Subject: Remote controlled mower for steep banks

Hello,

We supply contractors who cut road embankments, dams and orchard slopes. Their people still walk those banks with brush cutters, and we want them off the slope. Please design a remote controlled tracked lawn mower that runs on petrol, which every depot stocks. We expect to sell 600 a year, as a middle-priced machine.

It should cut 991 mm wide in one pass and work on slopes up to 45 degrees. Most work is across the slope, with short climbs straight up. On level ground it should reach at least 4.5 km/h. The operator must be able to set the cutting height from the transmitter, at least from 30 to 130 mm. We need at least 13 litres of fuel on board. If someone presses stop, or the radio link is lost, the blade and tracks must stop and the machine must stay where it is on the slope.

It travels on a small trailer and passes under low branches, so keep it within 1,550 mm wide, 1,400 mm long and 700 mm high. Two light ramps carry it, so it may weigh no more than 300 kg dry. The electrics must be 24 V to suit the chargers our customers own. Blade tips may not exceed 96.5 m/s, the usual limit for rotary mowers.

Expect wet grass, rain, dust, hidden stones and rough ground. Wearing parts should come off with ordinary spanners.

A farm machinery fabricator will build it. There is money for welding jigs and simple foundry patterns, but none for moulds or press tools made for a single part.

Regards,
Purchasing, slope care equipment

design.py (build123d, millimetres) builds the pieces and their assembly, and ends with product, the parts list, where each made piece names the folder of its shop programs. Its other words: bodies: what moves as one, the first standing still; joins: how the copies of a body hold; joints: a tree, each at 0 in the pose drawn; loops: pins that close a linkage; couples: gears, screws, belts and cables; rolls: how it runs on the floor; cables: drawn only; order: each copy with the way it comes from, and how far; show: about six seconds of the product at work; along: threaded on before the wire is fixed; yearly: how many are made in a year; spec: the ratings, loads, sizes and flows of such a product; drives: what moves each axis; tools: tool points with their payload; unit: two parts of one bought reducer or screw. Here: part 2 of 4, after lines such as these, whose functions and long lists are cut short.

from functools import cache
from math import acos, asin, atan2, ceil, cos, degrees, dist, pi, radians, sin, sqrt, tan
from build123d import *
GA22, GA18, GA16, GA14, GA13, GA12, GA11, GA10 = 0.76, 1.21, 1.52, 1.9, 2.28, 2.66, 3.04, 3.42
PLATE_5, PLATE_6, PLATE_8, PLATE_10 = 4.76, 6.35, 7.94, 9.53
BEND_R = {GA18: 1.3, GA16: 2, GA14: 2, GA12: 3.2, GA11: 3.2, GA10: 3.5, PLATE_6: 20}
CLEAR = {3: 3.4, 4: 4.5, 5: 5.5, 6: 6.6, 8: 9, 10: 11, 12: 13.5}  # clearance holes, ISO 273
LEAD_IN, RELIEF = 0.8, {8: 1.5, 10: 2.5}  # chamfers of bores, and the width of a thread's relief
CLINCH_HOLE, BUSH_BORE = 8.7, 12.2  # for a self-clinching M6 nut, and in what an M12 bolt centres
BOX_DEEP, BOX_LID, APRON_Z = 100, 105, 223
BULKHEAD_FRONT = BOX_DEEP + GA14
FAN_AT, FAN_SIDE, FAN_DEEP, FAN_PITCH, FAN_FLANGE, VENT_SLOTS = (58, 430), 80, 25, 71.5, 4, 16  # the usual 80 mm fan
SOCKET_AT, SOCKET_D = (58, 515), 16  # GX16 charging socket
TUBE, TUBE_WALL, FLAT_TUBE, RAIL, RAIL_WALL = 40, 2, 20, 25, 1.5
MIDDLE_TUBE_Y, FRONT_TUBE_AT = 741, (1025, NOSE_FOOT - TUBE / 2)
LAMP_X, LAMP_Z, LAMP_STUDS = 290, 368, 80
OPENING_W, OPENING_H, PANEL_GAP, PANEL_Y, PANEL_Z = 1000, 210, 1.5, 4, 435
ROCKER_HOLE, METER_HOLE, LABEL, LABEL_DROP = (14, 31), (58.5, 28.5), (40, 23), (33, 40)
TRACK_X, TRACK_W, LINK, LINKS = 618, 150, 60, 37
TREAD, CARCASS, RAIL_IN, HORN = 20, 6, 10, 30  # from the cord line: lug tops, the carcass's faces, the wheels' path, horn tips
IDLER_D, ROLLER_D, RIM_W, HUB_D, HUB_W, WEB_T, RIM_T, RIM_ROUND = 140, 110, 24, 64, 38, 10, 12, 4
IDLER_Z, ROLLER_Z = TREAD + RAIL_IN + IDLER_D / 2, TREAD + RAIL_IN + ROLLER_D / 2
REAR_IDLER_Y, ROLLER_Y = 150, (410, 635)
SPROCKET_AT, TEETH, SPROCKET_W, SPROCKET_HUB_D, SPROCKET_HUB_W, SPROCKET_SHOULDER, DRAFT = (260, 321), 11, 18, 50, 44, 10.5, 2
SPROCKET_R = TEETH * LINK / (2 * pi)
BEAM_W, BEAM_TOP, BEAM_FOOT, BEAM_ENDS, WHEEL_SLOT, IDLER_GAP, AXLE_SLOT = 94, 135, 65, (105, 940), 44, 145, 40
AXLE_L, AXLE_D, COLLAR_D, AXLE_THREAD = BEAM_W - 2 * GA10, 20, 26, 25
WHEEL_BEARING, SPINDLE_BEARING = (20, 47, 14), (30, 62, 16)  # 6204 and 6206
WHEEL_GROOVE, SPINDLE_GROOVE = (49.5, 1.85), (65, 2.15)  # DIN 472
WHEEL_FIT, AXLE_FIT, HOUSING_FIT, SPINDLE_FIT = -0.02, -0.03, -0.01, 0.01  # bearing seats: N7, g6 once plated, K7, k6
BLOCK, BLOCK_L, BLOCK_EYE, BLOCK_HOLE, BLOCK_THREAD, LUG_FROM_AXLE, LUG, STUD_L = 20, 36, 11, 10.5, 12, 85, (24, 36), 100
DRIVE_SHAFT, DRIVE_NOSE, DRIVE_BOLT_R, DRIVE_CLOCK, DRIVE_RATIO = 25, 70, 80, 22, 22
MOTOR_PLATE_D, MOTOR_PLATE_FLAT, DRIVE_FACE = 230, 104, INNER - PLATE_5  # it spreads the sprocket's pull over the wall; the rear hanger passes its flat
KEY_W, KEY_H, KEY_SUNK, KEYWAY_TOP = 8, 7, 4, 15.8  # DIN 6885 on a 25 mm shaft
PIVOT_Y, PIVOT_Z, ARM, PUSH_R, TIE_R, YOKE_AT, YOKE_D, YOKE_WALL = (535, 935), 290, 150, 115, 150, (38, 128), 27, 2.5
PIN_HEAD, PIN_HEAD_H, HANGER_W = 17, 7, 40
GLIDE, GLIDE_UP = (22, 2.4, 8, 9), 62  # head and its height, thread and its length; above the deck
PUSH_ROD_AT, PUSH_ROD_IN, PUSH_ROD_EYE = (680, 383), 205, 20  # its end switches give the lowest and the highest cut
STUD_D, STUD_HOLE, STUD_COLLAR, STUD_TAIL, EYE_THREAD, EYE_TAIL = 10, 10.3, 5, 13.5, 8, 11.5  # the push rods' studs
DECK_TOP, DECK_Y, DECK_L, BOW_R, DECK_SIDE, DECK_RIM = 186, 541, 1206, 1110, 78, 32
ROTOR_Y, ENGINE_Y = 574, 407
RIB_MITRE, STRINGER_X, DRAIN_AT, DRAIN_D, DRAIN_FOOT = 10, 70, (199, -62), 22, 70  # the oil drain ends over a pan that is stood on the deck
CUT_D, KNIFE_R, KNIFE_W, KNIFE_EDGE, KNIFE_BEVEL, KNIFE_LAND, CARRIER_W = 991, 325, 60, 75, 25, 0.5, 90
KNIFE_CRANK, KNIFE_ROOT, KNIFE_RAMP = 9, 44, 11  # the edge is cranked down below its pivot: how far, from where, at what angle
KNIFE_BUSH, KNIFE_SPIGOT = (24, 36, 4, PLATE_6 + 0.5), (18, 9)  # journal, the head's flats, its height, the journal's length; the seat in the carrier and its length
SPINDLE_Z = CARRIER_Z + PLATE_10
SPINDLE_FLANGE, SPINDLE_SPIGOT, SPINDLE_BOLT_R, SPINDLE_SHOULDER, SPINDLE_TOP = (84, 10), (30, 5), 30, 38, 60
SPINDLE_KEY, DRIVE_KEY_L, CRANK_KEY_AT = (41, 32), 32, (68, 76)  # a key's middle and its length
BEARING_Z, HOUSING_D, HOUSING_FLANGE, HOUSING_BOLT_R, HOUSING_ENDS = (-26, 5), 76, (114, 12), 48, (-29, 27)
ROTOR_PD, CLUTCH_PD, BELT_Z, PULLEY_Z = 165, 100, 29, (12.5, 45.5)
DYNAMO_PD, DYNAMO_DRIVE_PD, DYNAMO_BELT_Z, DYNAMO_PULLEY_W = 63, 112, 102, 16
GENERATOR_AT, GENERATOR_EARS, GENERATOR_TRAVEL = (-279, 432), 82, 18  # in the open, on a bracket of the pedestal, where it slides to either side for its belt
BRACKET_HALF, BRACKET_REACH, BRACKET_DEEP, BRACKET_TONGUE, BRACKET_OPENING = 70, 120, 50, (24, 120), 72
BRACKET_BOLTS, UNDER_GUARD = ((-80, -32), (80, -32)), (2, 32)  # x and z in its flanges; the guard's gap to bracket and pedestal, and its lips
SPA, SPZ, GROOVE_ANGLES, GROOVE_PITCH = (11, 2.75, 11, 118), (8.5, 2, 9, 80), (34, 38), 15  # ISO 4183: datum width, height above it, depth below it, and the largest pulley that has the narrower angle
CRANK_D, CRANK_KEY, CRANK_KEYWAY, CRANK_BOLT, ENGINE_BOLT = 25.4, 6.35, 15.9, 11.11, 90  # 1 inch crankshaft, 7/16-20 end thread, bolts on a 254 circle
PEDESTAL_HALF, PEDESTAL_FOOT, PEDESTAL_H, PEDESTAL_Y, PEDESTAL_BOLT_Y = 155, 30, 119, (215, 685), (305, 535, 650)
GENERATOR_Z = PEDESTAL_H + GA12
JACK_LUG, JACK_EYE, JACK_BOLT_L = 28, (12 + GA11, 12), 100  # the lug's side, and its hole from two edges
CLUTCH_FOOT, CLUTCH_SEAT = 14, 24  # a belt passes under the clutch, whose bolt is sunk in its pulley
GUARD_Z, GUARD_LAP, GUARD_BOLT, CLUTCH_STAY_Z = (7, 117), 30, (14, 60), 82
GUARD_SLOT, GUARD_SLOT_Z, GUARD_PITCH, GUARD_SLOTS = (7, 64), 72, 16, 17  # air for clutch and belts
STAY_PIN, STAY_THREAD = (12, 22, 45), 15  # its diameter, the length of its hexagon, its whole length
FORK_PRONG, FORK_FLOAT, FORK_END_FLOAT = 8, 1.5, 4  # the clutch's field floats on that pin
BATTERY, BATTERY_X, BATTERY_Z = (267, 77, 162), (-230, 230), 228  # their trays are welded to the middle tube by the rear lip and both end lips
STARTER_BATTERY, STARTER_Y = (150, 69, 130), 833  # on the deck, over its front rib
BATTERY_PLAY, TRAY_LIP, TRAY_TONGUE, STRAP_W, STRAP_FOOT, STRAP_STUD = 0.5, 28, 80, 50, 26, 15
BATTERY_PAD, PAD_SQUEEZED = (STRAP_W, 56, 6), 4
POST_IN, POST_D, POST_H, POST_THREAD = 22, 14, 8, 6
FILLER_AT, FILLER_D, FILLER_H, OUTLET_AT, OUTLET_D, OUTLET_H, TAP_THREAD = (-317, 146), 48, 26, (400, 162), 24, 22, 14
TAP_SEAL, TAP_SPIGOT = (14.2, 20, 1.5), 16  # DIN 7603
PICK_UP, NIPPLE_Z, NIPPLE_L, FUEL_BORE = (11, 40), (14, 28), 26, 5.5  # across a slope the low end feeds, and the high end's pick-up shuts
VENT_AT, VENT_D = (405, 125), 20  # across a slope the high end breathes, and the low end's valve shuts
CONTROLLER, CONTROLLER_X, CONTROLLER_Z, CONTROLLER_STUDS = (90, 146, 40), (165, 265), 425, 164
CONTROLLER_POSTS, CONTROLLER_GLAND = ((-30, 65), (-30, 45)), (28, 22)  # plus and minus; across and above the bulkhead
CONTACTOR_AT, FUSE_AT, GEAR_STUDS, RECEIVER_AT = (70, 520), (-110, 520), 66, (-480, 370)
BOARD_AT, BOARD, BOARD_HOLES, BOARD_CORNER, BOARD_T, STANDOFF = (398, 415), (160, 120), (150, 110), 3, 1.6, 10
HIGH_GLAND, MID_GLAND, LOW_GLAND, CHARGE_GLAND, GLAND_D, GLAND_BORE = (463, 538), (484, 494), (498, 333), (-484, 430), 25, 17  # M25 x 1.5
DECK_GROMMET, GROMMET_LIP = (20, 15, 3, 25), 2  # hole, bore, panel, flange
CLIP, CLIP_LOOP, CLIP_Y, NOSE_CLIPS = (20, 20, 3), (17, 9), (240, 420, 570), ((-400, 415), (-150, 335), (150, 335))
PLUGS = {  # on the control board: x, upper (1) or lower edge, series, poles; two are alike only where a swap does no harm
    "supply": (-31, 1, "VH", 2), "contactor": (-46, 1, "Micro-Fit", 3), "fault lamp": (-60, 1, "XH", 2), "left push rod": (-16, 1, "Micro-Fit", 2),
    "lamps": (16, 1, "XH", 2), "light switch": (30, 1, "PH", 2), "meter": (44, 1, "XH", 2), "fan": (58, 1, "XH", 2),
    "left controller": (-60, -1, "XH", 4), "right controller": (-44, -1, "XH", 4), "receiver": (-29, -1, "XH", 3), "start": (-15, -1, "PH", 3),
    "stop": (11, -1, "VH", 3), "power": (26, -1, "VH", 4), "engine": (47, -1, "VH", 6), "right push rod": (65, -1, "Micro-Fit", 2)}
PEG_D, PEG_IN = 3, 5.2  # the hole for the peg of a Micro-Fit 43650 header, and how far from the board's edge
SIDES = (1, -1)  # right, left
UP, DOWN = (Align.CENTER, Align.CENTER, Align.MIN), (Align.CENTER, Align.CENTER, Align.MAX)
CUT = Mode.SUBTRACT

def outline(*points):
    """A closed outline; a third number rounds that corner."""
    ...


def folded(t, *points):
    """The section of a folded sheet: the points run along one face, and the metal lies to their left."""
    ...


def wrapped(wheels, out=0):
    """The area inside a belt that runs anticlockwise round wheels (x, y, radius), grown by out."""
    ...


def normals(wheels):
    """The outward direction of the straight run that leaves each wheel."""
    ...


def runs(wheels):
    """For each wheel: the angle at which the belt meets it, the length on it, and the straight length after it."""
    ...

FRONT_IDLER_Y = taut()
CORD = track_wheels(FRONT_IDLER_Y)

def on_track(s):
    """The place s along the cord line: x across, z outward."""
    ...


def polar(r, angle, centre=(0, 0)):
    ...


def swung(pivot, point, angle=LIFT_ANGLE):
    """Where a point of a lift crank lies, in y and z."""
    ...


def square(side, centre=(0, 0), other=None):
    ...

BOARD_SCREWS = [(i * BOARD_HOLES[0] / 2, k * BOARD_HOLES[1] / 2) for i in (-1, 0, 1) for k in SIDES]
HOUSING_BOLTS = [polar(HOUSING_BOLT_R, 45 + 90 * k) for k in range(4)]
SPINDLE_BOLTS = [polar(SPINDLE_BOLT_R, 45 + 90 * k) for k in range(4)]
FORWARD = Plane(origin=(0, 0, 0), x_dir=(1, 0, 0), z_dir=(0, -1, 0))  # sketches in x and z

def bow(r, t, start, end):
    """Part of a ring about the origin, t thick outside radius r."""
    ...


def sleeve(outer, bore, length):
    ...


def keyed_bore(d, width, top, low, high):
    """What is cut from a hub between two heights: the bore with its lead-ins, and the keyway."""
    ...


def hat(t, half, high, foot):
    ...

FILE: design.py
@cache
def make_generator_guard():
    """It shuts the bracket from below."""
    (gap, lip), out = UNDER_GUARD, BRACKET_HALF + GA18
    start, low = -GENERATOR_AT[0] - PEDESTAL_HALF - gap, -BRACKET_DEEP - gap - GA18
    with BuildPart() as guard:
        extrude(Plane.YZ.offset(start) * folded(GA18, (-out, low + lip), (-out, low), (out, low), (out, low + lip)), amount=start + BRACKET_REACH, dir=(-1, 0, 0))
        with BuildSketch(FORWARD):
            with Locations(*BRACKET_BOLTS):
                Circle(CLEAR[6] / 2)
        extrude(amount=out, both=True, mode=CUT)
    return guard.part


@cache
def make_stay_pin():
    d, hexagon, length = STAY_PIN
    with BuildPart() as pin:
        with BuildSketch():
            RegularPolygon(PIN_HEAD / 2, 6, major_radius=False)
        extrude(amount=hexagon)
        Cylinder(d / 2, length, align=UP)
        chamfer(pin.edges().sort_by(Axis.Z)[-1], LEAD_IN)
        Cylinder(4, STAY_THREAD, align=UP, mode=CUT)
        Cylinder(3.4, STAY_THREAD + 4, align=UP, mode=CUT)
    return pin.part


@cache
def make_belt_guard():
    out, back = PEDESTAL_HALF + GA16, -GUARD_BOLT[0] - BEND_R[GA16] - GA16
    with BuildPart() as guard:
        extrude(Plane.XY.offset(GUARD_Z[0]) * folded(GA16, (-out, back + GUARD_LAP), (-out, back), (out, back), (out, back + GUARD_LAP)), amount=GUARD_Z[1] - GUARD_Z[0], dir=(0, 0, 1))
        with Locations(Plane((0, 0, GUARD_BOLT[1]), z_dir=(1, 0, 0))):
            Cylinder(CLEAR[6] / 2, 3 * out, mode=CUT)
        with BuildSketch(FORWARD.offset(-back)):
            with Locations((0, GUARD_SLOT_Z)), GridLocations(GUARD_PITCH, 0, GUARD_SLOTS, 1):
                SlotOverall(*GUARD_SLOT[::-1], rotation=90)
        extrude(amount=-GA16, mode=CUT)
    return guard.part


# Rotor

def housing_blank(stock):
    """The housing as cast, before its core is taken out."""
    r, flange, low, high = HOUSING_D / 2 + stock, HOUSING_FLANGE[0] / 2 + stock, HOUSING_ENDS[0] - stock, HOUSING_ENDS[1] + stock
    thick = HOUSING_FLANGE[1] + stock
    with BuildPart() as blank:
        revolve(Plane.XZ * outline((0, low), (r, low), (r + 1, -stock, 3), (flange + 0.5, -stock), (flange, thick), (r + 0.5, thick, 3), (r, high), (0, high)), Axis.Z)
    return blank.part


@cache
def make_spindle_housing():
    (low, high), r, seat, top = HOUSING_ENDS, HOUSING_D / 2, (SPINDLE_BEARING[1] + HOUSING_FIT) / 2, BEARING_Z[1] + SPINDLE_BEARING[2]
    flange, thick, groove = HOUSING_FLANGE[0] / 2, HOUSING_FLANGE[1], SPINDLE_GROOVE[0] / 2
    with BuildPart() as housing:
        revolve(Plane.XZ * outline((seat - 4, low), (r - 1, low), (r, low + 1), (r, 0), (flange, 0), (flange, thick), (r, thick), (r, high), (seat + LEAD_IN, high), (seat, high - LEAD_IN),
                                   (seat, top + SPINDLE_GROOVE[1]), (groove, top + SPINDLE_GROOVE[1]), (groove, top), (seat, top), (seat, BEARING_Z[0]), (seat - 4, BEARING_Z[0])), Axis.Z)
        with Locations(*HOUSING_BOLTS):
            Hole(4)
    return housing.part


@cache
def make_spindle():
    flange, thick, top = SPINDLE_FLANGE[0] / 2, SPINDLE_Z + SPINDLE_FLANGE[1], BEARING_Z[1] + SPINDLE_BEARING[2] - 1
    journal, nose, spigot, foot = (SPINDLE_BEARING[0] + SPINDLE_FIT) / 2, DRIVE_SHAFT / 2 - 0.01, SPINDLE_SPIGOT[0] / 2, SPINDLE_Z - SPINDLE_SPIGOT[1]
    with BuildPart() as spindle:
        revolve(Plane.XZ * outline((0, foot), (spigot - 1, foot), (spigot, foot + 1), (spigot, SPINDLE_Z), (flange, SPINDLE_Z), (flange, thick), (SPINDLE_SHOULDER / 2, thick),
                                   (SPINDLE_SHOULDER / 2, BEARING_Z[0]), (journal, BEARING_Z[0]), (journal, top - 1), (journal - 1, top), (nose, top), (nose, SPINDLE_TOP - LEAD_IN),
                                   (nose - LEAD_IN, SPINDLE_TOP), (0, SPINDLE_TOP)), Axis.Z)
        with Locations(*SPINDLE_BOLTS):
            Hole(5)
        with Locations((0, 0, SPINDLE_TOP)):
            Cylinder(5, AXLE_THREAD, align=DOWN, mode=CUT)
            Cylinder(4.25, AXLE_THREAD + 5, align=DOWN, mode=CUT)
        with BuildSketch(Plane.YZ.offset(DRIVE_SHAFT / 2 - KEY_SUNK)):
            with Locations((0, SPINDLE_KEY[0])):
                SlotOverall(SPINDLE_KEY[1], KEY_W, rotation=90)
        extrude(amount=KEY_H, mode=CUT)
    return spindle.part


BEARING_GAP = BEARING_Z[1] - BEARING_Z[0] - SPINDLE_BEARING[2]


@cache
def make_inner_spacer():
    return sleeve(SPINDLE_SHOULDER, SPINDLE_BEARING[0] + 0.2, BEARING_GAP)


@cache
def make_outer_spacer():
    return sleeve(SPINDLE_BEARING[1] - 0.2, 55, BEARING_GAP)


def vee(pd, z, section, above=None, below=None):
    """The section of a belt groove, in radius and z."""
    width, over, under, small = section
    angle = GROOVE_ANGLES[0] if pd <= small else GROOVE_ANGLES[1]
    over, under, slope = over if above is None else above, below or under, tan(radians(angle / 2))
    return [(pd / 2 + over, z - width / 2 - over * slope), (pd / 2 - under, z - width / 2 + under * slope), (pd / 2 - under, z + width / 2 - under * slope), (pd / 2 + over, z + width / 2 + over * slope)]


TWIN = (BELT_Z - GROOVE_PITCH / 2, BELT_Z + GROOVE_PITCH / 2)
PULLEY_HUB = (40, BEARING_Z[1] + SPINDLE_BEARING[2])  # its diameter and its underside
PULLEY_BOSS = (50, SPINDLE_TOP + 1)  # its diameter and its top
PULLEY_WEB, PULLEY_RIM = 31, 64


def pulley_blank(stock=0):
    """The rotor pulley as cast, with stock on the faces that are turned."""
    r, low, high, lean = ROTOR_PD / 2 + SPA[1] + stock, PULLEY_Z[0] - stock, PULLEY_Z[1] + stock, stock / 2
    root = [3] if stock else []
    boss, top = PULLEY_BOSS[0] / 2 + stock, PULLEY_BOSS[1] + stock
    with BuildPart() as blank:
        revolve(Plane.XZ * outline((0, PULLEY_HUB[1] - stock), (PULLEY_HUB[0] / 2 - 0.5, PULLEY_HUB[1] - stock), (PULLEY_HUB[0] / 2, PULLEY_WEB, 3), (PULLEY_RIM - 1, PULLEY_WEB, 4),
                                   (PULLEY_RIM, low), (r - lean / 2, low), (r + lean / 2, high), (boss + lean, high, *root), (boss, top), (0, top)), Axis.Z)
    return blank.part


@cache
def make_rotor_pulley():
    with BuildPart() as pulley:
        add(pulley_blank())
        for z in TWIN:
            revolve(Plane.XZ * outline(*vee(ROTOR_PD, z, SPA)), Axis.Z, mode=CUT)
        add(keyed_bore(DRIVE_SHAFT, KEY_W, KEYWAY_TOP, PULLEY_HUB[1], PULLEY_BOSS[1]), mode=CUT)
    return pulley.part


@cache
def make_crank_pulley():
    with BuildPart() as pulley:
        Cylinder(DYNAMO_DRIVE_PD / 2 + SPZ[1], DYNAMO_PULLEY_W)
        revolve(Plane.XZ * outline(*vee(DYNAMO_DRIVE_PD, 0, SPZ)), Axis.Z, mode=CUT)
        add(keyed_bore(CRANK_D, CRANK_KEY, CRANK_KEYWAY, -DYNAMO_PULLEY_W / 2, DYNAMO_PULLEY_W / 2), mode=CUT)
    return pulley.part


@cache
def make_blade_carrier():
    with BuildPart() as carrier:
        with BuildSketch():
            add(wrapped([(KNIFE_R, 0, 26), (0, 0, CARRIER_W / 2), (-KNIFE_R, 0, 26), (0, 0, CARRIER_W / 2)]))
            for points, d in (([(0, 0)], SPINDLE_SPIGOT[0] + 0.3), (SPINDLE_BOLTS, CLEAR[10]), ([(s * KNIFE_R, 0) for s in SIDES], KNIFE_SPIGOT[0])):
                with Locations(*points):
                    Circle(d / 2, mode=CUT)
        extrude(amount=PLATE_10)
    return carrier.part


KNIFE_TIP = sqrt((CUT_D / 2) ** 2 - (KNIFE_W / 2) ** 2) - KNIFE_R


def knife_blank():
    """The underside of the edge lies at z = 0."""
    w, foot = KNIFE_W / 2, KNIFE_ROOT + KNIFE_CRANK / tan(radians(KNIFE_RAMP))
    with BuildPart() as blank:
        extrude(FORWARD * folded(PLATE_6, (-w, KNIFE_CRANK), (KNIFE_ROOT, KNIFE_CRANK), (foot, 0), (KNIFE_TIP, 0)), amount=w, both=True)
        with BuildSketch():
            add(outline((-w, -w, 25), (KNIFE_TIP, -w), (KNIFE_TIP, w), (-w, w, 25)))
            Circle(KNIFE_BUSH[0] / 2 + 0.2, mode=CUT)
        extrude(amount=KNIFE_CRANK + PLATE_6, mode=Mode.INTERSECT)
    return blank.part


@cache
def make_knife():
    w, run = KNIFE_W / 2, (PLATE_6 - KNIFE_LAND) / tan(radians(KNIFE_BEVEL))
    with BuildPart() as knife:
        add(knife_blank())
        for k in SIDES:  # both edges cut, so that either can lead
            extrude(Plane.YZ.offset(KNIFE_TIP - KNIFE_EDGE) * outline((k * w, KNIFE_LAND), (k * w, PLATE_6), (k * (w - run), PLATE_6)), amount=KNIFE_EDGE, dir=(1, 0, 0), mode=CUT)
    return knife.part


@cache
def make_knife_bush():
    """Its spigot takes the knife's pull in the carrier, and a bolt from above draws it home."""
    journal, flats, head_h, length = KNIFE_BUSH
    r, spigot = KNIFE_SPIGOT[0] / 2 - 0.015, KNIFE_SPIGOT[1]
    with BuildPart() as bush:
        revolve(Plane.XZ * outline((0, spigot), (r - LEAD_IN, spigot), (r, spigot - LEAD_IN), (r, 0), (journal / 2 - 0.3, 0), (journal / 2, -0.3), (journal / 2, -length), (0, -length)), Axis.Z)
        with BuildSketch(Plane.XY.offset(-length)):
            RegularPolygon(flats / 2, 6, major_radius=False)
        extrude(amount=-head_h)
        Hole(5)
    return bush.part


# Electrics

def tray_half(side):
    """From a battery's middle to the outside of its tray."""
    return side / 2 + BATTERY_PLAY + GA16


def strap_studs(size):
    return [(0, s * (tray_half(size[1]) + STRAP_STUD)) for s in SIDES]


def strap_high(size):
    return size[2] + PAD_SQUEEZED + GA16 - TRAY_TONGUE


def tray(size, ears=False):
    """Four lips hold the battery, and two tongues rise to its strap; ears carry the end lips back to a tube, to be welded there."""
    x, y = map(tray_half, size[:2])
    relief = BEND_R[GA16] + 2 * GA16
    with BuildPart() as part:
        for plane, half, along in ((FORWARD, x, y), (Plane.YZ, y, x)):
            extrude(plane * folded(GA16, (-half, TRAY_LIP), (-half, 0), (half, 0), (half, TRAY_LIP)), amount=along - relief, both=True)
        if ears:
            with Locations(*[(s * (x - GA16 / 2), relief / 2 - y, relief) for s in SIDES]):
                Box(GA16, relief, TRAY_LIP - relief, align=UP)
        extrude(Plane.YZ * folded(GA16, (-y - STRAP_FOOT, TRAY_TONGUE), (-y, TRAY_TONGUE), (-y, 0), (y, 0), (y, TRAY_TONGUE), (y + STRAP_FOOT, TRAY_TONGUE)), amount=STRAP_W / 2, both=True)
        with Locations(*strap_studs(size)):
            Hole(2.5)
    return part.part


def strap(size):
    """It crosses the battery's middle, far from both posts."""
    with BuildPart() as part:
        extrude(Plane.YZ * hat(GA16, tray_half(size[1]), strap_high(size), STRAP_FOOT), amount=STRAP_W / 2, both=True)
        with Locations(*strap_studs(size)):
            Hole(CLEAR[5] / 2)
    return part.part


@cache
def make_traction_tray():
    return tray(BATTERY, ears=True)


@cache
def make_battery_tray():
    return tray(STARTER_BATTERY)


@cache
def make_battery_strap():
    return strap(BATTERY)


@cache
def make_battery_cover():
    return strap(STARTER_BATTERY)


@cache
def make_control_board():
    with BuildPart() as board:
        with BuildSketch():
            RectangleRounded(*BOARD, BOARD_CORNER)
            with Locations(*BOARD_SCREWS):
                Circle(1.6, mode=CUT)
            with Locations(*[(x, edge * (BOARD[1] / 2 - PEG_IN)) for x, edge, series, _ in PLUGS.values() if series == "Micro-Fit"]):
                Circle(PEG_D / 2, mode=CUT)
        extrude(amount=BOARD_T)
    return board.part


# Bought: fasteners, bearings and belts

FLANGE_BOLT = {6: (10, 6.6, 14.2), 8: (13, 8.1, 18), 10: (15, 9.2, 22.3), 12: (16, 11.5, 26.6), CRANK_BOLT: (16, 10, 34)}  # DIN 6921: flats, height, flange
FLANGE_NUT = {5: (8, 5, 11.8), 6: (10, 6, 14.2), 8: (13, 8, 17.9)}  # DIN 6923
NUT = {8: (13, 6.8), SOCKET_D: (19, 3), 22: (25, 3), GLAND_D: (32, 6)}  # flats, height
LOCK_NUT = {4: (7, 5), 8: (13, 9.2), 10: (16, 11.4), 12: (18, 14.4)}  # ISO 10511
WELD_NUT, WELD_PILOT = (14, 5.6), (10.5, 0.9)  # DIN 929, M8: flats and height; its hole and its pilot's height
ROUND_HEAD = {3: (5.6, 2.4), 4: (8, 3.1), 6: (10.5, 3.3)}  # ISO 7045, ISO 7380
WASHER = (13, 37, 3)  # ISO 7093, M12


def flanged_hexagon(flats, height, flange):
    with BuildPart() as head:
        revolve(Plane.XZ * outline((0, 0), (flange / 2, 0), (flange / 2, height / 6), (flats / 2 - 0.2, height / 3), (0, height / 3)), Axis.Z)
        with BuildSketch():
            RegularPolygon(flats / 2, 6, major_radius=False)
        extrude(amount=height)
    return head.part


@cache
def make_flange_bolt(d, length):
    with BuildPart() as bolt:
        add(flanged_hexagon(*FLANGE_BOLT[d]))
        Cylinder(d / 2, length, align=DOWN)
    return bolt.part


@cache
def make_flange_nut(d):
    with BuildPart() as nut:
        add(flanged_hexagon(*FLANGE_NUT[d]))
        Hole(d / 2)
    return nut.part


@cache
def make_nut(d, locking=False):
    flats, height = (LOCK_NUT if locking else NUT)[d]
    with BuildPart() as nut:
        with BuildSketch():
            RegularPolygon(flats / 2, 6, major_radius=False)
            Circle(d / 2, mode=CUT)
        extrude(amount=height)
    return nut.part


@cache
def make_clinch_nut():
    with BuildPart() as nut:
        Cylinder(5.5, 4, align=UP)
        Cylinder(CLINCH_HOLE / 2, 0.9, align=DOWN)
        Hole(3)
    return nut.part


@cache
def make_weld_nut():
    with BuildPart() as nut:
        with BuildSketch():
            RegularPolygon(WELD_NUT[0] / 2, 6, major_radius=False)
        extrude(amount=WELD_NUT[1])
        Cylinder(WELD_PILOT[0] / 2 - 0.1, WELD_PILOT[1], align=DOWN)
        Hole(4)
    return nut.part


@cache
def make_glide():
    head, high, thread, length = GLIDE
    with BuildPart() as glide:
        Cylinder(head / 2, high, align=UP)
        chamfer(glide.edges().sort_by(Axis.Z)[-1], 1.5)
        Cylinder(thread / 2, length, align=DOWN)
        with Locations((0, 0, high)):
            Box(head, 1.6, 1.5, align=DOWN, mode=CUT)
    return glide.part


@cache
def make_jack_bolt():
    with BuildPart() as bolt:
        with BuildSketch():
            RegularPolygon(NUT[8][0] / 2, 6, major_radius=False)
        extrude(amount=5.3)
        Cylinder(4, JACK_BOLT_L, align=DOWN)
    return bolt.part


@cache
def make_screw(d, length):
    head, high = ROUND_HEAD[d]
    with BuildPart() as screw:
        Cylinder(head / 2, high, align=UP)
        fillet(screw.edges().sort_by(Axis.Z)[-1], 0.7 * high)
        Cylinder(d / 2, length, align=DOWN)
        with BuildSketch(Plane.XY.offset(high)):
            if d == 6:
                RegularPolygon(2, 6, major_radius=False)
            else:
                Rectangle(0.7 * d, 0.2 * d)
                Rectangle(0.2 * d, 0.7 * d)
        extrude(amount=-0.6 * high, mode=CUT)
    return screw.part


@cache
def make_ring(bore, outer, high):
    with BuildPart() as ring:
        Cylinder(outer / 2, high, align=UP)
        if bore:
            Hole(bore / 2)
    return ring.part


@cache
def make_rod(d, length):
    with BuildPart() as rod:
        Cylinder(d / 2, length, align=DOWN)
    return rod.part


@cache
def make_race(bore, outer, width):
    with BuildPart() as race:
        add(make_ring(bore, outer, width))
        chamfer(race.edges().filter_by(GeomType.CIRCLE), 0.3)
    return race.part


def make_inner_ring(bore, outer, width):
    return make_race(bore, bore + 0.32 * (outer - bore), width)


def make_outer_ring(bore, outer, width):
    return make_race(bore + 0.32 * (outer - bore) + 0.1, outer, width)


@cache
def make_circlip(groove, t):
    with BuildPart() as clip:
        with BuildSketch():
            Circle(groove / 2)
            Circle(groove / 2 - 4.4, mode=CUT)
            with Locations((groove / 2, 0)):
                Rectangle(14, 12, mode=CUT)
        extrude(amount=t)
    return clip.part


@cache
def make_tube_plug():
    bore = YOKE_D / 2 - YOKE_WALL
    with BuildPart() as plug:
        Cylinder(YOKE_D / 2, 1, align=UP)
        Cylinder(bore - 1.5, 14, align=DOWN)
        with Locations((0, 0, -4), (0, 0, -8), (0, 0, -12)):
            Cone(bore - 0.3, bore + 0.25, 0.8)  # ribs that the tube bends back
        Cylinder(bore - 3, 14, align=DOWN, mode=CUT)
    return plug.part


@cache
def make_key(w, h, length):
    with BuildPart() as key:
        with BuildSketch():
            SlotOverall(length, w)
        extrude(amount=h)
        chamfer(key.faces().sort_by(Axis.Z)[0].edges() + key.faces().sort_by(Axis.Z)[-1].edges(), 0.3)
    return key.part


@cache
def make_bush(bore, outer, flange, t, length):
    with BuildPart() as bush:
        Cylinder(flange / 2, t, align=UP)
        Cylinder(outer / 2, length - t, align=DOWN)
        Hole(bore / 2)
        chamfer(bush.edges().filter_by(GeomType.CIRCLE).group_by(SortBy.RADIUS)[0], 0.4)
    return bush.part


def v_belt(wheels, section):
    """A belt round two pulleys, from its section in radius and z at the first of them."""
    a = normals(wheels)[0]
    with BuildPart() as belt:
        sweep(Plane((*wheels[0][:2], 0), x_dir=(cos(a), sin(a), 0), z_dir=(sin(a), -cos(a), 0)) * section, wrapped(wheels).wire())
    return belt.part


@cache
def make_rotor_belt():
    return v_belt([(0, ROTOR_Y, ROTOR_PD / 2), (0, ENGINE_Y, CLUTCH_PD / 2)], outline(*vee(ROTOR_PD, 0, SPA, below=7)))


@cache
def make_generator_belt():
    return v_belt([(0, ENGINE_Y, DYNAMO_DRIVE_PD / 2), (*GENERATOR_AT, DYNAMO_PD / 2)], outline(*vee(DYNAMO_DRIVE_PD, DYNAMO_BELT_Z, SPZ, below=6)))


# Bought: tracks and their drives

TREAD_BLOCK = [(-27, -5), (-18, -6), (-16, -13), (-7, -13), (-4, -5), (10, 0), (20, -5), (27, -4)]  # half of a lug's top
TREAD_X, HORN_X, POCKET_W, TRACK_PHASE = 43.5, 21, 22, 8


@cache
def make_track():
    whole = lambda half: outline(*half, *[(-x, -y) for x, y in half])
    with BuildPart() as link:
        for side in SIDES:
            loft([Pos(side * TREAD_X, 0, CARCASS - 4) * whole([(1.14 * x, y - 9) for x, y in TREAD_BLOCK]), Pos(side * TREAD_X, 0, TREAD) * whole(TREAD_BLOCK)], ruled=True)
            loft([Pos(side * (HORN_X + 1), 0, 2 - CARCASS) * outline(*square(18, other=28)[:2], *square(18, other=28)[:1:-1]),
                  Pos(side * HORN_X, 0, -HORN) * outline(*square(7, other=10)[:2], *square(7, other=10)[:1:-1])], ruled=True)
        with Locations((0, 0, CARCASS)):
            Box(POCKET_W - 2, 24, 5)
    with BuildPart() as pocket:
        extrude(Plane.YZ * outline((-16.5, -RAIL_IN - 3), (16.5, -RAIL_IN - 3), (11, 3.5), (-11, 3.5)), amount=POCKET_W / 2, both=True)
    with BuildPart() as track:
        extrude(Plane.YZ * (wrapped(CORD, CARCASS) - wrapped(CORD, -CARCASS)), amount=TRACK_W / 2, both=True)
        extrude(Plane.YZ * (wrapped(CORD, 0) - wrapped(CORD, -RAIL_IN)), amount=RIM_W / 2 + 0.5, both=True)
        with Locations(*[on_track(TRACK_PHASE + LINK * (k + 0.5)) for k in range(LINKS)]):
            add(link.part)
        with Locations(*[on_track(TRACK_PHASE + LINK * k) for k in range(LINKS)]):
            add(pocket.part, mode=CUT)
    return track.part


DRIVE_REACH = TRACK_X - DRIVE_FACE  # from the reducer's flange to the middle of the sprocket
REDUCER_L, MOTOR_L, BRAKE_L, MOTOR_D = 100, 95, 55, 132


@cache
def make_reducer():
    with BuildPart() as case:
        with BuildSketch():
            with PolarLocations(0, 2, angular_range=180):
                add(wrapped([(DRIVE_BOLT_R, 0, 12), (0, 0, 50), (-DRIVE_BOLT_R, 0, 12), (0, 0, 50)]))
        extrude(amount=-12)
        Cylinder(57, REDUCER_L, align=DOWN)
        with PolarLocations(57, 6, 15):
            with Locations((0, 0, -16)):
                Cylinder(7, REDUCER_L - 16, align=DOWN)
        Cylinder(DRIVE_NOSE / 2, 60, align=UP)
        Hole(16.05)
        with Locations((0, 0, -14)):
            Cylinder(45, REDUCER_L - 26, align=DOWN, mode=CUT)
        with PolarLocations(DRIVE_BOLT_R, 4):
            Hole(4)
    return case.part


@cache
def make_reducer_output():
    seat, end = DRIVE_REACH - SPROCKET_HUB_W / 2, DRIVE_REACH + SPROCKET_HUB_W / 2 - 1
    with BuildPart() as output:  # the planet carrier and its shaft
        revolve(Plane.XZ * outline((0, -30), (10, -30), (10, -80), (43, -80), (43, -14.1), (16, -14.1), (16, seat), (DRIVE_SHAFT / 2 - 0.01, seat), (DRIVE_SHAFT / 2 - 0.01, end - 1),
                                   (DRIVE_SHAFT / 2 - 1, end), (5, end), (5, end - AXLE_THREAD), (0, end - AXLE_THREAD)), Axis.Z)
        with BuildSketch(Plane.YZ.offset(DRIVE_SHAFT / 2 - KEY_SUNK)):
            with Locations((0, DRIVE_REACH)):
                SlotOverall(DRIVE_KEY_L, KEY_W, rotation=90)
        extrude(amount=KEY_H, mode=CUT)
    return output.part


@cache
def make_drive_motor():
    with BuildPart() as motor:
        with BuildSketch():
            Circle(MOTOR_D / 2)
            with PolarLocations(MOTOR_D / 2, 20, 9):
                Rectangle(12, 11, mode=CUT)
        extrude(amount=-MOTOR_L)
        Hole(9.05)
        with Locations((0, 0, -10)):
            Cylinder(36, MOTOR_L - 20, align=DOWN, mode=CUT)
    return motor.part


@cache
def make_drive_rotor():
    with BuildPart() as rotor:  # with the sun gear on its shaft
        revolve(Plane.XZ * outline((0, REDUCER_L - 32), (9, REDUCER_L - 32), (9, -10.1), (35.5, -10.1), (35.5, 10.1 - MOTOR_L), (9, 10.1 - MOTOR_L), (9, -MOTOR_L - 30), (0, -MOTOR_L - 30)), Axis.Z)
    return rotor.part


@cache
def make_drive_brake():
    with BuildPart() as brake:
        Cylinder(MOTOR_D / 2 - 2, BRAKE_L, align=DOWN)
        fillet(brake.edges().sort_by(Axis.Z)[0], 18)
        with Locations((MOTOR_D / 2 - 4, 0, -18)):
            Box(26, 44, 34)  # lead box
        Cylinder(9.05, 32, align=DOWN, mode=CUT)
    return brake.part


# Bought: push rods; the origin is the rear eye for the case and the front eye for the rod, which points along y

@cache
def make_push_rod_case():
    with BuildPart() as case:
        with BuildSketch(FORWARD.offset(-14)):
            with Locations((0, 19)):
                SlotCenterToCenter(38, 40, rotation=90)
        extrude(amount=-30)
        with BuildSketch(FORWARD.offset(-44)):
            Circle(16.5)
        extrude(amount=74 - PUSH_ROD_IN)
        with BuildSketch(FORWARD.offset(-44)):
            with Locations((0, 38)):
                Circle(18)
        extrude(amount=-75)
        with BuildSketch(FORWARD.offset(-44)):
            Circle(PUSH_ROD_EYE / 2 + 0.05)
        extrude(amount=-PUSH_ROD_IN, mode=CUT)
        extrude(Plane.YZ * outline((-10, -10, 9.9), (15, -10), (15, 10), (-10, 10, 9.9)), amount=PUSH_ROD_EYE / 2, both=True)
        Cylinder(STUD_D / 2 + 0.05, 30, rotation=(0, 90, 0), mode=CUT)
    return case.part


@cache
def make_push_rod():
    with BuildPart() as rod:
        with BuildSketch(FORWARD.offset(-12)):
            Circle(PUSH_ROD_EYE / 2)
        extrude(amount=PUSH_ROD_IN - 33)
        Cylinder(STUD_D / 2 + 0.05, 30, rotation=(0, 90, 0), mode=CUT)
    return rod.part


# Bought: the engine; its origin is the crankshaft in the mounting face, and the cylinder points along y

CRANK_END, CRANK_SHOULDER = CLUTCH_SEAT + 1 - PEDESTAL_H, DYNAMO_BELT_Z + DYNAMO_PULLEY_W / 2 - PEDESTAL_H
SHROUD_Z, FAN_RING_Z, FAN_RING_R = 140, 226, (98, 112)
FILLER_TUBE, SILENCER_AT, STARTER_AT, CRANKCASE_R = (152, -62), (190, 70), (-128, -45), (118, 108)
TAIL_Y, TAIL_L, TAIL_RISE, ARRESTER = 30, 150, 60, (36, 50)  # the tail pipe blows up and out through the open top, away from the engine's air
SHIELD_R, SHIELD_T, SHIELD_Y, SHIELD_END_R = 52, 1.2, (70, 267), 54  # the silencer's heat shield, whose end plate screens the battery and its cable


def pipe(d, *points):
    with BuildPart() as part:
        with BuildLine():
            path = FilletPolyline(*points, radius=0.8 * d)
        with BuildSketch(Plane(points[0], z_dir=path % 0)):
            Circle(d / 2)
        sweep()
    return part.part


@cache
def make_engine():
    with BuildPart() as engine:
        Cylinder(CRANKCASE_R[0], 55, align=UP)
        with Locations(*square(2 * ENGINE_BOLT)):
            Cylinder(17, 30, align=UP)
        Cylinder(CRANKCASE_R[1], SHROUD_Z, align=UP)
        with Locations((0, 170, 30)):
            Box(96, 160, 96, align=UP)
        with Locations(*[(0, y, 18) for y in range(128, 245, 14)]):
            Box(132, 4, SHROUD_Z - 18, align=UP)  # cooling fins
        with BuildSketch(FORWARD.offset(-250)):
            with Locations((0, 80)):
                RectangleRounded(112, 100, 22)
        extrude(amount=-48, taper=8)  # rocker cover
        with Locations((-105, 175, 62)):
            Box(130, 46, 48, align=UP)  # carburettor
        with Locations(Plane((-170, 175, 86), z_dir=(-1, 0, 0))):
            Cylinder(20, 20, align=UP)  # fuel pump: the carburettor stands above the tank's floor
        add(pipe(DRAIN_D, (90, DRAIN_AT[1], 24), (*DRAIN_AT, 24), (*DRAIN_AT, DRAIN_FOOT - PEDESTAL_H)))  # oil drain
        add(pipe(26, (90, -40, 60), (*FILLER_TUBE, 60), (*FILLER_TUBE, 180)))
        Hole(17.55)
        with Locations((0, 0, 14)):
            Cylinder(72, SHROUD_Z - 28, align=UP, mode=CUT)
        with Locations(*square(2 * ENGINE_BOLT)):
            Cylinder(5, 24, align=UP, mode=CUT)
    return engine.part


@cache
def make_starter_motor():
    with BuildPart() as starter:
        with Locations((*STARTER_AT, 32)):
            Cylinder(32, SHROUD_Z - 32, align=UP)
        Cylinder(CRANKCASE_R[0], 55, align=UP, mode=CUT)
        Cylinder(CRANKCASE_R[1], SHROUD_Z, align=UP, mode=CUT)
    return starter.part


@cache
def make_crankshaft():
    with BuildPart() as shaft:
        revolve(Plane.XZ * outline((CRANK_BOLT / 2, CRANK_END), (CRANK_D / 2 - 0.015, CRANK_END), (CRANK_D / 2 - 0.015, CRANK_SHOULDER), (17.5, CRANK_SHOULDER), (17.5, 14.1), (62, 14.1), (62, SHROUD_Z - 14.1),
                                   (17.5, SHROUD_Z - 14.1), (17.5, SHROUD_Z + 6), (92, SHROUD_Z + 6), (92, SHROUD_Z + 45), (0, SHROUD_Z + 45), (0, CRANK_END + 32), (CRANK_BOLT / 2, CRANK_END + 32)), Axis.Z)
        with PolarLocations(68, 12), Locations((0, 0, SHROUD_Z + 45)):
            Box(46, 3, 28, rotation=(0, 0, 20), align=UP)  # fan on the flywheel
        with BuildSketch(Plane.YZ.offset(CRANK_D / 2 - CRANK_KEY / 2)):
            with Locations((0, CRANK_KEY_AT[0] - PEDESTAL_H)):
                SlotOverall(CRANK_KEY_AT[1], CRANK_KEY, rotation=90)
        extrude(amount=CRANK_KEY, mode=CUT)
    return shaft.part

@cache
def make_engine_shroud():
    with BuildPart() as shroud:
        extrude(Plane.XY.offset(SHROUD_Z) * outline((-130, -134, 85), (130, -134, 85), (130, 120, 120), (85, 255, 30), (-85, 255, 30), (-130, 120, 120)), amount=56)
        fillet(shroud.edges().group_by(Axis.Z)[-1], 14)
        with Locations((0, 0, SHROUD_Z + 50)):
            Cone(124, FAN_RING_R[1] + 2, FAN_RING_Z - SHROUD_Z - 50, align=UP)
        with BuildSketch(Plane.XY.offset(110)):
            with Locations((-172, 125)):
                RectangleRounded(100, 150, 20)
        extrude(amount=88, taper=3)  # air cleaner
        with Locations((0, 0, SHROUD_Z)):
            Cylinder(FAN_RING_R[0], FAN_RING_Z - SHROUD_Z - 4, align=UP, mode=CUT)
        with BuildSketch(Plane.XY.offset(FAN_RING_Z)):
            with PolarLocations(0, 20):
                add(outline((26, -2), (94, -12), (94, 12), (26, 2)))
        extrude(amount=-4, mode=CUT)
    return shroud.part


@cache
def make_fan_ring():
    with BuildPart() as ring:
        revolve(Plane.XZ * outline((FAN_RING_R[0], 0), (FAN_RING_R[1], 0), (FAN_RING_R[1] - 2, 9, 4), (FAN_RING_R[0], 9, 2)), Axis.Z)
    return ring.part


@cache
def make_oil_cap():
    with BuildPart() as cap:
        Cylinder(22, 18, align=UP)
        fillet(cap.edges().sort_by(Axis.Z)[-1], 4)
        with PolarLocations(24, 8):
            Cylinder(4, 18, align=UP, mode=CUT)
    return cap.part


@cache
def make_silencer():
    x, z = SILENCER_AT
    out, up = polar(TAIL_L, TAIL_RISE, SILENCER_AT)
    mouth = (out, TAIL_Y, up)
    with BuildPart() as silencer:
        with Locations((x, 160, z)):
            Cylinder(45, 200, rotation=(90, 0, 0))
        fillet(silencer.edges().filter_by(GeomType.CIRCLE), 10)
        with Locations((66, 219, z)):
            Cylinder(14, x - 66, rotation=(0, 90, 0), align=UP)
        add(pipe(26, (x, 70, z), (x, TAIL_Y, z), mouth))
        with Locations(Plane(mouth, z_dir=(cos(radians(TAIL_RISE)), 0, sin(radians(TAIL_RISE))))):
            Cylinder(ARRESTER[0] / 2, ARRESTER[1], align=DOWN)
            Cylinder(ARRESTER[0] / 2 - 1.5, 10, align=DOWN, mode=CUT)
        shield_end = Plane((x, SHIELD_Y[1], z), x_dir=(1, 0, 0), z_dir=(0, -1, 0))
        extrude(shield_end * bow(SHIELD_R, SHIELD_T, -20, 140), amount=SHIELD_Y[1] - SHIELD_Y[0])  # heat shield
        with Locations(shield_end):
            Cylinder(SHIELD_END_R, SHIELD_T, align=DOWN)
        with Locations((x, 100, z + 48), (x, 220, z + 48)):
            Cylinder(6, 9)
    return silencer.part


# Bought: clutch, generator and starting gear; heights count from the deck

@cache
def make_clutch_rotor():
    r, low, top = CLUTCH_PD / 2 + SPA[1], CLUTCH_FOOT, DYNAMO_BELT_Z - DYNAMO_PULLEY_W / 2
    with BuildPart() as rotor:
        revolve(Plane.XZ * outline((0, CLUTCH_SEAT), (20, CLUTCH_SEAT), (20, low), (r, low), (r, 46), (34, 46), (34, 50), (68, 50), (68, 71.8), (22, 71.8), (22, top - 1.8), (28, top - 1.8), (28, top), (0, top)), Axis.Z)
        for z in TWIN:
            revolve(Plane.XZ * outline(*vee(CLUTCH_PD, z, SPA)), Axis.Z, mode=CUT)
        add(keyed_bore(CRANK_D, CRANK_KEY, CRANK_KEYWAY, CLUTCH_SEAT, top), mode=CUT)
    return rotor.part


@cache
def make_clutch_field():
    d, hexagon, length = STAY_PIN
    wall, gap = PEDESTAL_HALF - GA11, d + 2 * FORK_FLOAT
    with BuildPart() as field:  # its fork only keeps it from turning
        with BuildSketch():
            Circle(70)
            Rectangle(wall - hexagon - FORK_END_FLOAT, gap + 2 * FORK_PRONG, align=(Align.MIN, Align.CENTER))
            Circle(22.05, mode=CUT)
            with Locations((wall - length - FORK_END_FLOAT, 0)):
                Rectangle(length, gap, align=(Align.MIN, Align.CENTER), mode=CUT)
        extrude(amount=10, both=True)
    return field.part


GENERATOR_CASE, GENERATOR_COVER, GENERATOR_EAR, GENERATOR_STUD = (136, 95), (104, 130), (24, 12), (30, 12)  # its origin is the face that it stands on


@cache
def make_generator():
    (case, high), (cover, top) = GENERATOR_CASE, GENERATOR_COVER
    with BuildPart() as generator:
        Cylinder(case / 2, high, align=UP)
        fillet(generator.edges().sort_by(Axis.Z)[-1], 8)
        Cylinder(cover / 2, top, align=UP)  # over the rectifier and regulator
        with BuildSketch():
            SlotCenterToCenter(2 * GENERATOR_EARS, GENERATOR_EAR[0])
            with Locations(*[(s * GENERATOR_EARS, 0) for s in SIDES]):
                Circle(CLEAR[8] / 2, mode=CUT)
        extrude(amount=GENERATOR_EAR[1])
        with Locations((0, 0, 12)):
            Cylinder(48, high - 24, align=UP, mode=CUT)
        Cylinder(8.55, high, align=UP, mode=CUT)
        with Locations((0, 0, 23), (0, 0, high - 23)), PolarLocations(case / 2, 18):
            Box(16, 9, 18, mode=CUT)  # where its two fans blow out
        with Locations((0, 0, top)), PolarLocations(40, 12, 15):
            Box(14, 7, 12, mode=CUT)  # where they draw in
        with Locations(*[(s * GENERATOR_STUD[0] / 2, 0, top) for s in SIDES]):
            Cylinder(4, GENERATOR_STUD[1], align=UP)
    return generator.part


@cache
def make_generator_rotor():
    r, belt, top = DYNAMO_PD / 2 + SPZ[1], DYNAMO_BELT_Z - GENERATOR_Z, GENERATOR_CASE[1]
    low, high = belt - DYNAMO_PULLEY_W / 2, belt + DYNAMO_PULLEY_W / 2
    with BuildPart() as rotor:
        revolve(Plane.XZ * outline((0, low), (r, low), (r, high), (8.5, high), (8.5, 12.1), (47.5, 12.1), (47.5, top - 12.1), (8.5, top - 12.1), (8.5, top - 1), (0, top - 1)), Axis.Z)
        revolve(Plane.XZ * outline(*vee(DYNAMO_PD, belt, SPZ)), Axis.Z, mode=CUT)
    return rotor.part


POST_RECESS, BOOT, POST_FUSE = 26, (24, 28), (24, 56, 30)


def battery_posts(size, proud):
    """The foot of each post."""
    length, deep, high = size
    return [(s * (length / 2 - POST_IN), POST_IN - deep / 2, high if proud else high - POST_RECESS) for s in (-1, 1)]


@cache
def make_battery(length, deep, high, proud):
    """A lead battery with its two posts: on top and tapped, or in recesses."""
    posts = battery_posts((length, deep, high), proud)
    with BuildPart() as battery:
        Box(length, deep, high, align=UP)
        fillet(battery.edges().filter_by(Axis.Z, reverse=True), 3)
        if not proud:
            with Locations(*[(x, 0, high) for x, _, _ in posts]):
                Box(2 * POST_IN, deep, POST_RECESS, align=DOWN, mode=CUT)
        with Locations(*posts):
            Cylinder(POST_D / 2, POST_H, align=UP)
            if proud:
                Cylinder(POST_THREAD / 2, POST_H, align=UP, mode=CUT)
    return battery.part


@cache
def make_terminal_boot():
    r, high, grip = BOOT[0] / 2, BOOT[1], POST_D / 2 - 0.25
    with BuildPart() as boot:  # the lug and its screw lie inside
        revolve(Plane.XZ * outline((grip, 0), (r, 0), (r, high / 2, 3), (6, high), (4.1, high), (4.1, POST_H), (grip, POST_H)), Axis.Z)
    return boot.part


@cache
def make_post_fuse():
    """Its origin is the top of the post."""
    w, length, high = POST_FUSE
    with BuildPart() as fuse:
        with Locations((0, (length - w) / 2, 0)):
            Box(w, length, high, align=UP)
        fillet(fuse.edges().filter_by(Axis.Z), 4)
        Cylinder(POST_THREAD / 2, POST_H - 1, align=DOWN)
    return fuse.part


@cache
def make_unit(w, h, deep, studs, hole, fins, foot=2):
    """A cased electrical unit with a foot at each end of y, and ribs if it sheds heat."""
    with BuildPart() as unit:
        Box(w, h, deep, align=UP)
        if studs:
            with BuildSketch():
                RectangleRounded(min(w, 40), studs + 14, 4)
                with Locations((0, studs / 2), (0, -studs / 2)):
                    Circle(CLEAR[hole] / 2, mode=CUT)
            extrude(amount=foot)
        if fins:
            with Locations((0, 0, deep)), GridLocations(w / (fins + 1), 0, fins, 1):
                Box(w / (fins + 1) - 3, h, 6, align=DOWN, mode=CUT)
    return unit.part


@cache
def make_controller():
    w, h, deep = CONTROLLER
    with BuildPart() as controller:
        add(make_unit(w, h, deep, CONTROLLER_STUDS, 5, 9))
        with Locations(*[(*p, deep - 6) for p in CONTROLLER_POSTS]):
            Cylinder(4, 16, align=UP)
        with Locations((CONTROLLER_GLAND[0], 0, CONTROLLER_GLAND[1])):
            Cylinder(8, h + 4, rotation=(90, 0, 0))  # motor gland and signal socket
    return controller.part


@cache
def make_fuse_holder():
    with BuildPart() as holder:
        add(make_unit(26, 48, 26, GEAR_STUDS, 5, 0))
        with Locations((0, 12, 26), (0, -12, 26)):
            Cylinder(4, 9, align=UP)
    return holder.part


@cache
def make_contactor():
    with BuildPart() as contactor:
        add(make_unit(44, 44, 18, GEAR_STUDS, 5, 0))
        Cylinder(21, 52, align=UP)
        with Locations((0, 11, 52), (0, -11, 52)):
            Cylinder(4, 10, align=UP)
    return contactor.part


# Bought: what sits in the panel, the walls and the nose; z points outward from the sheet's face

BEZEL, BUTTON_DEEP, BUTTON_TRAVEL = (29, 9), 36, 2.5


@cache
def make_button():
    with BuildPart() as button:
        Cylinder(BEZEL[0] / 2, BEZEL[1], align=UP)
        fillet(button.edges().sort_by(Axis.Z)[-1], 1.5)
        Cylinder(11, 16, align=DOWN)
        Cylinder(10, BUTTON_DEEP, align=DOWN)
        with Locations((0, 0, 1)):
            Cylinder(11.5, BEZEL[1], align=UP, mode=CUT)
            Cylinder(5.05, 15, align=DOWN, mode=CUT)
    return button.part


@cache
def make_button_cap():
    with BuildPart() as cap:
        Cylinder(11.4, 5, align=UP)
        fillet(cap.edges().sort_by(Axis.Z)[-1], 0.8)
        Cylinder(5, 14, align=DOWN)
    return cap.part


@cache
def make_fault_lamp():
    with BuildPart() as lamp:
        Cylinder(BEZEL[0] / 2, 13, align=UP)
        fillet(lamp.edges().sort_by(Axis.Z)[-1], 5)
        Cylinder(11, 16, align=DOWN)
        Cylinder(10, BUTTON_DEEP, align=DOWN)
    return lamp.part


def snap_in(hole, rim, deep, window):
    """A case that two barbs hold in its cut-out."""
    w, h = hole[0] - 0.3, hole[1] - 0.3
    with BuildPart() as case:
        Box(w + 2 * rim, h + 2 * rim, 2.5, align=UP)
        chamfer(case.edges().group_by(Axis.Z)[-1], 0.8)
        Box(w, h, deep, align=DOWN)
        for k in SIDES:
            extrude(Plane.YZ * outline((k * h / 2, -GA16 - 0.05), (k * (h / 2 + 0.65), -GA16 - 0.05), (k * h / 2, -9)), amount=w / 4, both=True)
            with Locations((0, k * (h / 2 - 1.7), -0.5)):
                Box(w, 1.4, deep, align=DOWN, mode=CUT)
        with Locations((0, 0, 1.5)):
            Box(*window, 1, align=UP, mode=CUT)
    return case.part


ROCKER, METER_WINDOW = (12.5, 24), (42, 16)


@cache
def make_light_switch():
    return snap_in(ROCKER_HOLE, 2.5, 22, ROCKER)


@cache
def make_rocker():
    with BuildPart() as rocker:
        extrude(Plane.YZ * outline((-ROCKER[1] / 2, 0), (ROCKER[1] / 2, 0), (ROCKER[1] / 2 - 1, 6), (0, 3), (-ROCKER[1] / 2, 2)), amount=ROCKER[0] / 2, both=True)
    return rocker.part


@cache
def make_meter():
    with BuildPart() as meter:
        add(snap_in(METER_HOLE, 2, 14, METER_WINDOW))
        with Locations((4, -12, 2.5), (18, -12, 2.5)):
            Cylinder(2.2, 0.8, align=UP)
    return meter.part


@cache
def make_plate(w, h, t, r):
    with BuildPart() as plate:
        with BuildSketch():
            RectangleRounded(w, h, r)
        extrude(amount=t)
    return plate.part


@cache
def make_socket():
    with BuildPart() as socket:
        add(make_plate(32, 32, 7, 4))
        Cylinder(SOCKET_D / 2, 16, align=DOWN)
    return socket.part


FAN_BORE, FAN_HUB, FAN_STRUT, FAN_WIRE = 76.4, 35, 3, 1.4


@cache
def make_fan():
    reach = (FAN_BORE + 1 - FAN_HUB) / 2 + 1
    with BuildPart() as frame:
        with BuildSketch(Plane.XY, Plane.XY.offset(FAN_DEEP - FAN_FLANGE)):
            RectangleRounded(FAN_SIDE, FAN_SIDE, (FAN_SIDE - FAN_PITCH) * 0.42)
        extrude(amount=FAN_FLANGE)
        Cylinder(FAN_SIDE / 2 - 0.2, FAN_DEEP, align=UP)
        with Locations(*square(FAN_PITCH)):
            Cylinder(4, FAN_DEEP, align=UP)
        Cylinder(FAN_BORE / 2, FAN_DEEP, align=UP, mode=CUT)
        Cylinder(FAN_HUB / 2, FAN_STRUT, align=UP)
        with PolarLocations(FAN_HUB / 2 - 1 + reach / 2, 4):
            Box(reach, 2 * FAN_WIRE + 1.4, FAN_STRUT, align=UP)
        with Locations(*square(FAN_PITCH)):
            Cylinder(2.15, FAN_DEEP, align=UP, mode=CUT)
        with Locations((0, 1 - FAN_HUB / 2 - FAN_SIDE / 2, FAN_WIRE / 2)):
            Box(2 * FAN_WIRE + 0.1, FAN_SIDE, FAN_WIRE + 0.1, mode=CUT)  # the leads' channel
    return frame.part


@cache
def make_fan_rotor():
    low, high = FAN_STRUT + 0.4, FAN_DEEP - 0.5
    tip, middle = FAN_BORE / 2 - 0.012 * FAN_SIDE - 0.1, (low + high) / 2
    with BuildPart() as blade:
        for r, lean in ((FAN_HUB / 2 - 0.6, 48), (tip + 2, 28)):
            half = (high - low - 0.8) / sin(radians(lean)) * 0.47
            with BuildSketch(Plane((r, 0, middle), (0, *polar(1, lean)), (1, 0, 0))):
                with BuildLine():
                    ThreePointArc((-half, 0), (0, half * 0.14 + 0.5 + FAN_SIDE / 150), (half, 0))
                    ThreePointArc((half, 0), (0, half * 0.14), (-half, 0))
                make_face()
        loft()
        with Locations((0, 0, middle)):
            Cylinder(tip, high - low, mode=Mode.INTERSECT)
    with BuildPart() as rotor:
        with Locations((0, 0, middle)):
            Cylinder(FAN_HUB / 2, high - low)
        fillet(rotor.edges().group_by(Axis.Z)[-1], FAN_HUB * 0.04)
        with PolarLocations(0, 7):
            add(blade.part)
    return rotor.part


FILTER_T = 6


@cache
def make_filter():
    with BuildPart() as guard:
        add(make_plate(FAN_SIDE + 4, FAN_SIDE + 4, FILTER_T, 5))
        with GridLocations(0, 7, 1, 9):
            Box(60, 3.5, 3 * FILTER_T, mode=CUT)
        with Locations(*square(FAN_PITCH)):
            Hole(2.15)
    return guard.part


HEADLAMP, LENS, LAMP_STUD_L = (134, 64, 22), (112, 42, 6), 14


@cache
def make_headlamp():
    with BuildPart() as lamp:
        add(make_plate(*HEADLAMP, 20))
        fillet(lamp.edges().group_by(Axis.Z)[-1], 5)
        with Locations(*[(k * LAMP_STUDS / 2, 0) for k in SIDES]):
            Cylinder(3, LAMP_STUD_L, align=DOWN)
        Cylinder(5.5, 8, align=DOWN)
    return lamp.part


@cache
def make_lens():
    with BuildPart() as lens:
        add(make_plate(*LENS, 12))
        with Locations((0, 0, LENS[2])), GridLocations(0, 14, 1, 2):
            Box(LENS[0] - 16, 2, 2, mode=CUT)
    return lens.part


@cache
def make_grommet(hole, bore, t, flange):
    with BuildPart() as grommet:
        with Locations((0, 0, 0), (0, 0, -t - GROMMET_LIP)):
            Cylinder(flange / 2, GROMMET_LIP, align=UP)
        fillet(grommet.edges().filter_by(GeomType.CIRCLE), 0.8)
        Cylinder(hole / 2, t, align=DOWN)
        Hole(bore / 2)
        fillet(grommet.edges().filter_by(GeomType.CIRCLE).filter_by(lambda e: abs(e.radius - bore / 2) < 0.01), 0.4)
    return grommet.part


@cache
def make_cable_gland():
    with BuildPart() as gland:
        Cylinder(14.4, 30, align=UP)
        fillet(gland.edges().sort_by(Axis.Z)[-1], 5)
        Cylinder(GLAND_D / 2, 9, align=DOWN)
        for low, high in ((1, 7.2), (8.2, 19.2)):
            with BuildSketch(Plane.XY.offset(low)):
                RegularPolygon(15, 6, major_radius=False)
            extrude(amount=high - low)
        Hole(GLAND_BORE / 2)  # its seal has a hole for each cable
    return gland.part


@cache
def make_cable_clip():
    w, h = CLIP_LOOP
    with BuildPart() as clip:
        add(make_plate(*CLIP, 2))
        with BuildSketch(FORWARD):
            with Locations((0, CLIP[2] + h / 2)):
                RectangleRounded(w + 2, h + 2, 3)
                RectangleRounded(w, h, 2, mode=CUT)
        extrude(amount=2.5, both=True)
    return clip.part


CAP_SKIRT, CAP_TOP = 12, 14  # below and above the neck's rim


@cache
def make_fuel_cap():
    with BuildPart() as cap:
        revolve(Plane.XZ * outline((FILLER_D / 2, -CAP_SKIRT), (33, -CAP_SKIRT), (33, 8, 4), (14, CAP_TOP - 2), (13, CAP_TOP), (0, CAP_TOP), (0, 0), (FILLER_D / 2, 0)), Axis.Z)
        with PolarLocations(37, 10):
            Cylinder(6, 40, mode=CUT)
    return cap.part


@cache
def make_cap_keys():
    with BuildPart() as keys:
        Box(8, 2.4, 20, align=UP)
        with BuildSketch(FORWARD):
            with Locations((0, 31)):
                RectangleRounded(27, 30, 11)
            with Locations((-22, 20)):
                RectangleRounded(19, 28, 7, rotation=-40)
            with Locations((-34, 6)):
                Rectangle(7, 14, rotation=-40)
        extrude(amount=3, both=True)
        with Locations(Plane((-8, 0, 35), z_dir=(0, 1, 0))):
            Torus(12, 1)
    return keys.part


@cache
def make_fuel_fitting(tap):
    """A pick-up that screws into the tank: an elbow, or the tap, whose upper nipple takes the elbow's hose."""
    nipples = NIPPLE_Z if tap else NIPPLE_Z[:1]
    with BuildPart() as fitting:
        Cylinder(TAP_THREAD / 2, TAP_SPIGOT, align=DOWN)
        Cylinder(PICK_UP[0] / 2, PICK_UP[1], align=DOWN)
        with BuildSketch():
            RegularPolygon(9.5, 6, major_radius=False)
        extrude(amount=8)
        Cylinder(9, nipples[-1] + 8, align=UP)
        with Locations(*[Plane((0, 0, z), z_dir=(0, 1, 0)) for z in nipples]):
            Cylinder(4, NIPPLE_L, align=UP)
        if tap:
            with Locations((0, 0, nipples[-1] + 8)):
                Box(26, 4, 8, align=UP)
        with Locations((0, 0, nipples[-1] + FUEL_BORE / 2 + 1)):
            Cylinder(FUEL_BORE / 2 + 0.5, nipples[-1] + FUEL_BORE + PICK_UP[1], align=DOWN, mode=CUT)
        with Locations(*[Plane((0, 0, z), z_dir=(0, 1, 0)) for z in nipples]):
            Cylinder(FUEL_BORE / 2, NIPPLE_L, align=UP, mode=CUT)
        with Locations((0, 0, -TAP_SEAL[2] - OUTLET_H - GA18 - FUEL_BORE / 2)):
            Cylinder(FUEL_BORE / 2, PICK_UP[0], rotation=(90, 0, 0), mode=CUT)
    return fitting.part


@cache
def make_vent_valve():
    r = VENT_D / 2 + 0.15
    with BuildPart() as valve:  # its float hangs in the tank
        revolve(Plane.XZ * outline((0, -26), (8, -26), (8, -6), (r - 0.5, -6), (r + 0.7, -GA18), (r, -GA18), (r, 0), (14, 0), (14, 3, 1), (8, 3), (8, 10, 2), (0, 10)), Axis.Z)
    return valve.part


# Where everything stands

def at(point, way=(0, 0, 1), across=None):
    return Plane(point, x_dir=across, z_dir=way).location


def sideways(side, x, y, z, way=1):
    """A place on the right (1) or left (-1), with z pointing outward (1) or inward (-1)."""
    return at((side * x, y, z), (side * way, 0, 0), (0, 1, 0))


def in_box(x, z, out=0):
    return at((x, BOX_DEEP - out, z), (0, -1, 0), (1, 0, 0))


def in_panel(x, y, out=0):
    return at((x, PANEL_Y - out, PANEL_Z + y), (0, -1, 0), (1, 0, 0))


def beneath(x, y, z):
    return DECK * at((x, y, z), (0, 0, -1), (1, 0, 0))


FLIP = Rot(180, 0, 0)
DECK = Pos(0, 0, DECK_TOP)
ENGINE, CRANK, ROTOR = (DECK * Pos(0, y, z) for y, z in ((ENGINE_Y, PEDESTAL_H), (ENGINE_Y, 0), (ROTOR_Y, 0)))
GENERATOR = DECK * Pos(*GENERATOR_AT, GENERATOR_Z)
BRACKET_SEATS = [GENERATOR * at((x, s * BRACKET_HALF, z), (0, s, 0), (1, 0, 0)) for x, z in BRACKET_BOLTS for s in SIDES]
JACKS = [(s, s * (PEDESTAL_HALF + JACK_EYE[0])) for s in SIDES]
TRAYS = [*((Pos(x, MIDDLE_TUBE_Y + TUBE / 2 + tray_half(BATTERY[1]), BATTERY_Z), BATTERY) for x in BATTERY_X), (DECK * Pos(0, STARTER_Y), STARTER_BATTERY)]
STRAPS = [p * Pos(0, 0, TRAY_TONGUE + GA16) for p, _ in TRAYS]
POSTS = [p * Pos(0, 0, GA16) * Pos(*post) for p, size in TRAYS for post in battery_posts(size, size == BATTERY)]  # minus, then plus, of each battery
TANK = Pos(0, BULKHEAD_FRONT, 0)
BOWS = [DECK * Pos(0, DECK_Y) * Rot(0, 0, a) * Pos(0, BOW_R - DECK_L / 2) for a in (0, 180)]
IDLER_AT = [(s, y, IDLER_Z) for s in SIDES for y in (REAR_IDLER_Y, FRONT_IDLER_Y)]
ROLLER_AT = [(s, y, ROLLER_Z) for s in SIDES for y in ROLLER_Y]
WHEELS = [sideways(s, TRACK_X, y, z) for s, y, z in IDLER_AT + ROLLER_AT]
TENSIONERS = [at((s * TRACK_X + k * BEAM_W / 2, y, z), (k, 0, 0), (0, 1 if y == REAR_IDLER_Y else -1, 0)) for s, y, z in IDLER_AT for k in SIDES]
STUD_LINES = [t * at((0, 0, BLOCK / 2), (1, 0, 0), (0, 0, 1)) for t in TENSIONERS]
TOOTH_ANGLE = runs(CORD)[0][0] + TRACK_PHASE / SPROCKET_R
SPROCKETS = [at((s * TRACK_X, *SPROCKET_AT), (s, 0, 0), (0, cos(TOOTH_ANGLE), sin(TOOTH_ANGLE))) for s in SIDES]
MOTORS = [at((s * (DRIVE_FACE - REDUCER_L), *SPROCKET_AT), (s, 0, 0), (0, 0, 1)) for s in SIDES]
PIVOTS = [(s, y) for s in SIDES for y in PIVOT_Y]
PINS = [(s, *swung(y, point)) for point in ((-ARM, 0), (0, TIE_R)) for s, y in PIVOTS]
PUSHED = swung(PIVOT_Y[1], (0, PUSH_R))
PUSH_TILT = degrees(atan2(PUSHED[1] - PUSH_ROD_AT[1], PUSHED[0] - PUSH_ROD_AT[0]))
